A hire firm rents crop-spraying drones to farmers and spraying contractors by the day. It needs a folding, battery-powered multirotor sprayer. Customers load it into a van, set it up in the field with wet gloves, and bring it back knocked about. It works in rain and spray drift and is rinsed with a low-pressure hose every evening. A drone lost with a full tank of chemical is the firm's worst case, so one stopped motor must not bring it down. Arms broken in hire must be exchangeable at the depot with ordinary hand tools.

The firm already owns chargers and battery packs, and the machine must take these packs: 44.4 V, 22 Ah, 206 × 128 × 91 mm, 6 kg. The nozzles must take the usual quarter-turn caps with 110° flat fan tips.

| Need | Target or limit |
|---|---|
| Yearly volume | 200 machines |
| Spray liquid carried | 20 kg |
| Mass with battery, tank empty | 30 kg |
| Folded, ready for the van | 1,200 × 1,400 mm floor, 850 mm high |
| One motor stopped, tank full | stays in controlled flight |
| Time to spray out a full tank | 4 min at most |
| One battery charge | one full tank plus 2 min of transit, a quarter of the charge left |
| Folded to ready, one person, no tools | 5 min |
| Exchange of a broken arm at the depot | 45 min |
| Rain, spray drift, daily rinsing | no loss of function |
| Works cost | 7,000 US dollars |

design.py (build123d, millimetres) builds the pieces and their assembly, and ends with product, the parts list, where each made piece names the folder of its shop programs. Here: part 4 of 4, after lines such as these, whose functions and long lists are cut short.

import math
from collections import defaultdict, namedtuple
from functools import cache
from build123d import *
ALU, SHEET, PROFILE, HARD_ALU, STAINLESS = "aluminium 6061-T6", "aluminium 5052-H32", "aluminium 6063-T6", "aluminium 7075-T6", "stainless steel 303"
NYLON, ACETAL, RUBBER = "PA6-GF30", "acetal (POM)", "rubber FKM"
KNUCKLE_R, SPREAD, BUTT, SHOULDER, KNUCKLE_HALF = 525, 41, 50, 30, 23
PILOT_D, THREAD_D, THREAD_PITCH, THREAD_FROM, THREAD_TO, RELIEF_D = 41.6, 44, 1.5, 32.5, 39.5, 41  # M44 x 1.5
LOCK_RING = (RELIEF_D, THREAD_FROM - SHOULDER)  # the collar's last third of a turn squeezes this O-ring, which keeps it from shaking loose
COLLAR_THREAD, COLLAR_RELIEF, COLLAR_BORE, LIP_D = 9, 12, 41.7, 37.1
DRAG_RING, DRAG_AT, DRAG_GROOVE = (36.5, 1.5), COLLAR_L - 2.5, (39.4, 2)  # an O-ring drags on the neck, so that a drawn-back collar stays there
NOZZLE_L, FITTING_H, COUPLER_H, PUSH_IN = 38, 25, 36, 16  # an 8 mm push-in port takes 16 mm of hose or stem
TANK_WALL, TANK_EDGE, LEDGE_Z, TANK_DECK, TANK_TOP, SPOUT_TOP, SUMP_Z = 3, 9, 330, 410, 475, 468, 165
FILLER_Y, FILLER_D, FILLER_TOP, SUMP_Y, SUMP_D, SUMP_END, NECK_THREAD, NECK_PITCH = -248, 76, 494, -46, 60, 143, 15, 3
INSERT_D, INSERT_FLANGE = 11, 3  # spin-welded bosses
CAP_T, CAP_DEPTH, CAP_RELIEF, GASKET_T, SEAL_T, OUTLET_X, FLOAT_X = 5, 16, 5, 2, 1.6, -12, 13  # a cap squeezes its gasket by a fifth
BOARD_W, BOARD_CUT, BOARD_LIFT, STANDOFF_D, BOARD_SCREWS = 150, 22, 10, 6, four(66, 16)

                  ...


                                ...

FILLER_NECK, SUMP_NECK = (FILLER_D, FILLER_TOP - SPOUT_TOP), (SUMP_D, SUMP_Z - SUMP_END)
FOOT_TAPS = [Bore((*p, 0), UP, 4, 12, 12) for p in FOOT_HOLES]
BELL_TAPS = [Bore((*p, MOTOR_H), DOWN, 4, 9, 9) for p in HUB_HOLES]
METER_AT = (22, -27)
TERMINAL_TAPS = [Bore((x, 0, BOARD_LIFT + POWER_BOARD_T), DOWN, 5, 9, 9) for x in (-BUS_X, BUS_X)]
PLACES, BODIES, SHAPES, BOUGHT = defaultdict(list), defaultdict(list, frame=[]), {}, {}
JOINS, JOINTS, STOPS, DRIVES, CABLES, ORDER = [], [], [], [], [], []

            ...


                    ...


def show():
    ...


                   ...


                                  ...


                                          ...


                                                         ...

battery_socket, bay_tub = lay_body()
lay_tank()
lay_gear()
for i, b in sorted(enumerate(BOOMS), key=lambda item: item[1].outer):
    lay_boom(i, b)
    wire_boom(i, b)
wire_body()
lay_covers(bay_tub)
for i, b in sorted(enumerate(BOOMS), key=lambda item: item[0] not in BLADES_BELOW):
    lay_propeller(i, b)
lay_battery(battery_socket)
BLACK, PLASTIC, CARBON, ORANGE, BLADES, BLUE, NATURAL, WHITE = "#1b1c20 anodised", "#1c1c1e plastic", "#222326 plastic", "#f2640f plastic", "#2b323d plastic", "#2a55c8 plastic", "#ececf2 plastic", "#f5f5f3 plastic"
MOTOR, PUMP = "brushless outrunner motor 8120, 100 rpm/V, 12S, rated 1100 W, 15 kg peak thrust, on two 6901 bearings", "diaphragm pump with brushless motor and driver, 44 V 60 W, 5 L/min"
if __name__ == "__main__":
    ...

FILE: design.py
    NOZZLE = "spray nozzle M12 with FKM diaphragm check valve, 80 mesh screen, quarter-turn cap and stainless 110-01 flat fan tip"
    pieces = dict(BOUGHT)
    for part in [
        *[made(n, ALU, BLACK) for n in ("Lower plate", "Upper plate", "Spacer", "Stub", "Knuckle lid", "Mast foot", "Boom root", "Boom sleeve", "Controller case", "Hub", "Hub strap",
                                        "Leg socket", "Leg", "Skid", "Leg tee cap", "Leg tee base", "Side brace", "Crossbar", "Bar tee", "Tank bracket", "Bar cap", "Pump plate")],
        made("Tube clamp", PROFILE, BLACK), *[made(n, ALU, "aluminium") for n in ("Stub sleeve", "Leg sleeve")],
        *[made(n, SHEET, BLACK) for n in ("Canopy angle", "Battery tray", "Splash guard")],
        *[made(n, "ASA", ORANGE) for n in ("Hood", "Rear cover", "Chin")],
        *[made(n, NYLON, PLASTIC) for n in ("Lead cover", "Nozzle stem", "Nozzle yoke")],
        *[made(n, NYLON, BLADES) for n in ("Blade CW", "Blade CCW")],
        made("Distribution board", "FR4", "#1f6b3a plastic"), made("Lamp board", "FR4", WHITE),
        *[made(n, RUBBER, "black rubber") for n in ("Filler gasket", "Sump gasket")],
        made("Knuckle", ALU, BLACK, threads=[thread(True, THREAD_D, THREAD_PITCH, *[spot(branch(s), x - BUTT) for x in (THREAD_TO, THREAD_FROM)]) for s in (1, -1)]),
        made("Lock collar", ALU, BLACK, threads=[thread(False, THREAD_D, THREAD_PITCH, (0, 0, 0), (0, 0, COLLAR_THREAD))]),
        made("Mast", HARD_ALU, "aluminium"), made("Lens", "PC", "clear"), made("Blade bush", STAINLESS, "stainless steel"),
        made("Skid pad", "foam", "#333336 plastic"),
        made("Bus bar", "copper", "tin"), made("Bay tub", "ABS V0", PLASTIC), made("Boom clip", "TPU", "clear"), *[made(n, "foam", "black rubber") for n in ("Bay seal", "Canopy seal")],
        made("Tank", "HDPE", NATURAL),
        *[made(n, "HDPE", NATURAL, threads=[thread(True, d, NECK_PITCH, (0, 0, h), (0, 0, h - NECK_THREAD))]) for n, (d, h) in (("Filler neck", FILLER_NECK), ("Sump neck", SUMP_NECK))],
        made("Filler cap", ACETAL, PLASTIC, threads=[thread(False, FILLER_D, NECK_PITCH, (0, 0, -CAP_DEPTH), (0, 0, -CAP_RELIEF))]),
        made("Sump cap", ACETAL, NATURAL, threads=[thread(False, SUMP_D, NECK_PITCH, (0, 0, -CAP_DEPTH), (0, 0, -CAP_RELIEF))]),
        bought("Motor stator", MOTOR, "dark grey paint", "steel", 255, threads=female(FOOT_TAPS)), bought("Motor winding", MOTOR, "copper", "copper", 125),
        bought("Motor bearing", MOTOR, "steel", "steel", 10), bought("Motor rotor", MOTOR, BLACK, "aluminium", 200, threads=female(BELL_TAPS)),
        bought("Boom tube", "roll-wrapped carbon fibre and epoxy tube 40 x 37 x 565, 3K twill, 70 GPa, supplied cut and drilled", CARBON, "carbon fibre", 158),
        bought("Motor controller", "caseless potted field-oriented motor controller for a motor base, 12S 80 A, with phase socket and 5 V lamp output", PLASTIC, "plastic", 55),
        bought("Phase plug", "keyed three-pole motor plug with 3.5 mm contacts, 60 A", PLASTIC, "brass", 3),
        bought("Hinge bush", "flanged PEEK plain bearing 6 x 8 x 8, flange 12 x 1, for an H7 seat and an h9 shaft", PLASTIC, "plastic", 0.4),
        bought("Hinge pin", "stainless parallel pin 6 h8 x 28, to ISO 2338", "stainless steel", "stainless steel", 6.2),
        {name: {"bought": size, "finish": "stainless steel", "material": "stainless steel"} for name, size in (
            ("Stub nut", "ISO7040 M5"), ("Bus nut", "ISO7040 M5"), ("Latch nut", "ISO10511 M3"), ("Port nut", "ISO4035 M8"), ("Clinch nut", "CLINCH M3"), ("Stem washer", "ISO7089 M4"))},
        bought("Blade spring", "wave spring washer 13 x 18 x 0.3, hard stainless, 1.7 high when free, 100 N/mm", "stainless steel", "stainless spring steel 301", 0.3, flexible=True),
        bought("Swivel spring", "disc spring 18 x 9.2 x 0.45, hard stainless, 1.05 high when free, to DIN 2093 C", "stainless steel", "stainless spring steel 301", 0.7, flexible=True),
        {name: {"bought": "ORING {:g}x{:g}".format(*size), "finish": "black rubber", "material": RUBBER} for name, size in (("Collar ring", DRAG_RING), ("Lock ring", LOCK_RING))},
        bought("Outlet seal", "FKM sealing washer 12 x 17 x 1.5", "black rubber", "rubber FKM", 0.3), bought("Port seal", "FKM sealing washer 8 x 14 x 1.5", "black rubber", "rubber FKM", 0.3),
        bought("Lead clip", "nylon cable clip, 16 mm tube to a 12 mm bundle", PLASTIC, "nylon", 1.5),
        bought("Blade washer", "glass-filled PTFE thrust washer 12.2 x 26 x 1", WHITE, "PTFE", 0.7), bought("Hose clip", "nylon hose clip, 40 mm tube to 8 mm hose", PLASTIC, "nylon", 2),
        bought("Nozzle body", NOZZLE, PLASTIC, "acetal", 20, threads=[thread(True, 12, 1.75, (0, 0, 0), (0, 0, 11))]),
        bought("Nozzle cap", NOZZLE, "#e8291c plastic", "acetal", 7),
        bought("Hose fitting", "push-in fitting, 8 mm hose, M12 female with its flat seal", PLASTIC, "acetal", 4, threads=[thread(False, 12, 1.75, (0, 0, 0), (0, 0, FITTING_H - PUSH_IN))]),
        bought("Leg hose tee", "push-in tee, 8 mm hose, M12 male branch", PLASTIC, "acetal", 9, threads=[thread(True, 12, 1.75, (0, 0, 10), (0, 0, 21))]),
        bought("Hose coupler", "plug-in hose coupler with check valve, 8 mm", BLUE, "acetal", 5), bought("Hose tee", "push-in tee, 8 mm hose, with screw tab", BLUE, "acetal", 9),
        bought("Pump outlet", "plug-in hose fitting, 8 mm stem to 8 mm hose", BLUE, "acetal", 3), bought("Suction tee", "plug-in tee, 12 mm hose to two 8 mm stems", PLASTIC, "acetal", 16),
        bought("Flow meter", "turbine flow meter 5 V, 1 to 10 L/min, with bar clip", PLASTIC, "nylon", 30, threads=[thread(False, 12, 1.75, (-18, *METER_AT), (-6, *METER_AT))]),
        bought("Meter elbow", "push-in elbow, 8 mm hose, M12 male with its O-ring", BLUE, "acetal", 7, threads=[thread(True, 12, 1.75, (0, 0, 10), (0, 0, 21))]),
        bought("Swivel washer", "large stainless washer 5.3 x 15 x 1.2, to ISO 7093", "stainless steel", "stainless steel", 1.5),
        bought("Tank insert", "spin-weld HDPE tank boss with a blind M5 brass thread", "#4a4b50 plastic", "HDPE", 4, threads=[thread(False, 5, 0.8, (0, 0, INSERT_FLANGE), (0, 0, -9.5))]),
        bought("Funnel boss", "spin-weld HDPE surface boss with a blind M3 brass thread", "#b9bac0 plastic", "HDPE", 0.6),
        bought("Outlet elbow", "push-in elbow, 12 mm hose, M12 male", BLUE, "acetal", 14, threads=[thread(True, 12, 1.75, (0, 0, 12), (0, 0, 28))]),
        bought("Strainer", "suction strainer 80 mesh, M12 female", "stainless steel", "stainless steel", 8, threads=[thread(False, 12, 1.75, (0, 0, 0), (0, 0, 11))]),
        bought("Level switch", "reed float switch M8, 5 V", WHITE, "PP", 10, threads=[thread(True, 8, 1.25, (0, 0, 0), (0, 0, -12))]),
        bought("Tank vent", "one-way tank vent M8", PLASTIC, "PP", 2, threads=[thread(True, 8, 1.25, (0, 0, 0), (0, 0, -11))]),
        bought("Pump", PUMP, PLASTIC, "plastic", 300), bought("Pump rotor", PUMP, "steel", "steel", 90),
        bought("Battery", "lithium polymer pack 12S 22 Ah 44.4 V 25C with handle, fuse, protection board and thermistor", "#303338 plastic", "plastic", 6000),
        bought("Battery strap", "hook-and-loop battery strap 25 mm", "black fabric", "fabric", 14, flexible=True),
        bought("Battery socket", "anti-spark panel socket with 10 mm contacts, M5 terminals and flange gasket, 250 A, 500 A for 10 s", "#e6b800 plastic", "nylon", 38, threads=female(TERMINAL_TAPS)),
        bought("Battery plug", "anti-spark plug with 10 mm contacts, 250 A, 500 A for 10 s", "#e6b800 plastic", "nylon", 35),
        bought("Motor socket", "XT60 board socket with its plug, 60 A", "#e6b800 plastic", "brass", 7), bought("Small socket", "XT30 board socket with its plug, 15 A", "#e6b800 plastic", "brass", 2),
        bought("Standoff", "aluminium standoff M3 x 10, tapped through", "aluminium", "aluminium", 0.6, threads=[thread(False, 3, 0.5, (0, 0, 0), (0, 0, BOARD_LIFT))]),
        bought("Grommet", "split EPDM sealing grommet for an 18 mm hole and four leads", "black rubber", "rubber", 2), bought("Stub grommet", "split EPDM sealing grommet for a 24 mm hole and six leads", "black rubber", "rubber", 4),
        bought("Mast grommet", "split EPDM sealing grommet for a 10 mm hole and one lead", "black rubber", "rubber", 1), bought("Damping pad", "adhesive damping foam pad 3 mm", "dark grey paint", "foam", 3),
        bought("Flight controller", "agricultural flight controller 5 V 5 W with gyroscopes, accelerometers and barometer, IP65", "dark grey paint", "aluminium", 90),
        bought("Power module", "power module 12S to 5 V 3 A with voltage sensing, IP65", PLASTIC, "aluminium", 45), bought("Radio receiver", "radio receiver 2.4 GHz 5 V 1 W", PLASTIC, "plastic", 20),
        bought("Satellite receiver", "satellite receiver with compass and status lamp, 5 V 1 W", WHITE, "plastic", 45),
        bought("Bay vent", "self-adhesive enclosure vent 19 x 0.4 for a 10 mm hole, water-repellent polyester mesh, 150 Pa s/m", PLASTIC, "PET", 0.1),
        bought("Seam seal", "self-adhesive closed-cell EPDM foam tape 10 x 1.5", "black rubber", "foam", 1),
        bought("Canopy washer", "EPDM rubber washer 3.2 x 7 x 1", "black rubber", "rubber", 0.1), bought("Latch", "small draw latch", PLASTIC, "stainless steel", 8), bought("Latch keeper", "keeper button of the draw latch", PLASTIC, "stainless steel", 0.5),
    ]:
        pieces.update(part)

    product = {
        "name": "Folding eight-rotor crop sprayer", "yearly": 200, "pieces": pieces, "bodies": dict(BODIES), "joins": JOINS, "joints": JOINTS, "stops": STOPS, "drives": DRIVES, "order": ORDER, "show": show(),
        # 44.4 V rail: 12S 22 Ah pack, 550 A at most; 150 A in hover, 470 A at full thrust. Two 35 mm2 leads (13 A/mm2 at full thrust) go to the anti-spark plug, which is the hard cut-off,
        #   and two 16 x 3 copper bars (10 A/mm2) from its socket to the distribution board. Socket, bars and board lie in the sealed bay.
        #   Motors 1 to 8: each its own 80 A controller, 18 A in hover and 59 A at most, fed by a 12 AWG pair from an XT60 socket through stub, knuckle, hinge and boom; three phase leads and their plug under the lead cover.
        #   Pumps 1 and 2: driver in the pump, 1.4 A, a pair from an XT30 socket. Power module: the third XT30 socket. Each of the three has a 5 A fuse on the board, before pin 2, which takes the red lead.
        # 5 V rail: power module, 3 A, to the flight controller, which feeds radio receiver, satellite receiver, level switch and flow meter through their leads.
        #   Each motor controller and pump takes a signal lead from the flight controller, which stops them on disarming, lost signal or low battery.
        # 5 V in each motor controller: its boom's lamp board, 0.1 A.
        # Liquid: strainer, sump elbow, 12 mm hose, both pumps, 8 mm hose to a tee on each side, under the stubs and booms to the sixteen nozzles: 6.3 L/min at 3 bar.
        #   The flow meter reads the right pump's half; both pumps take the same command.
        "cables": CABLES,
        "tools": [{"on": "Tank-1", "at": [0, -30, 340], "payload_kg": 20}], "carries": [{"on": ["Tank-1"], "newtons": 200}],
        "spec": {"grams": 30000, "volts": 44.4,
                 "loads": [{"in": "Tank-1", "bar": 0.05}],  # vented: the head of its own filling
                 "flows": [{"of": "water", "bar": 0.05, "in": [0, FILLER_Y, SPOUT_TOP], "out": xyz(spot(outlet_elbow(), 20)), "bore": 7}]},
        "balances": True,
    }
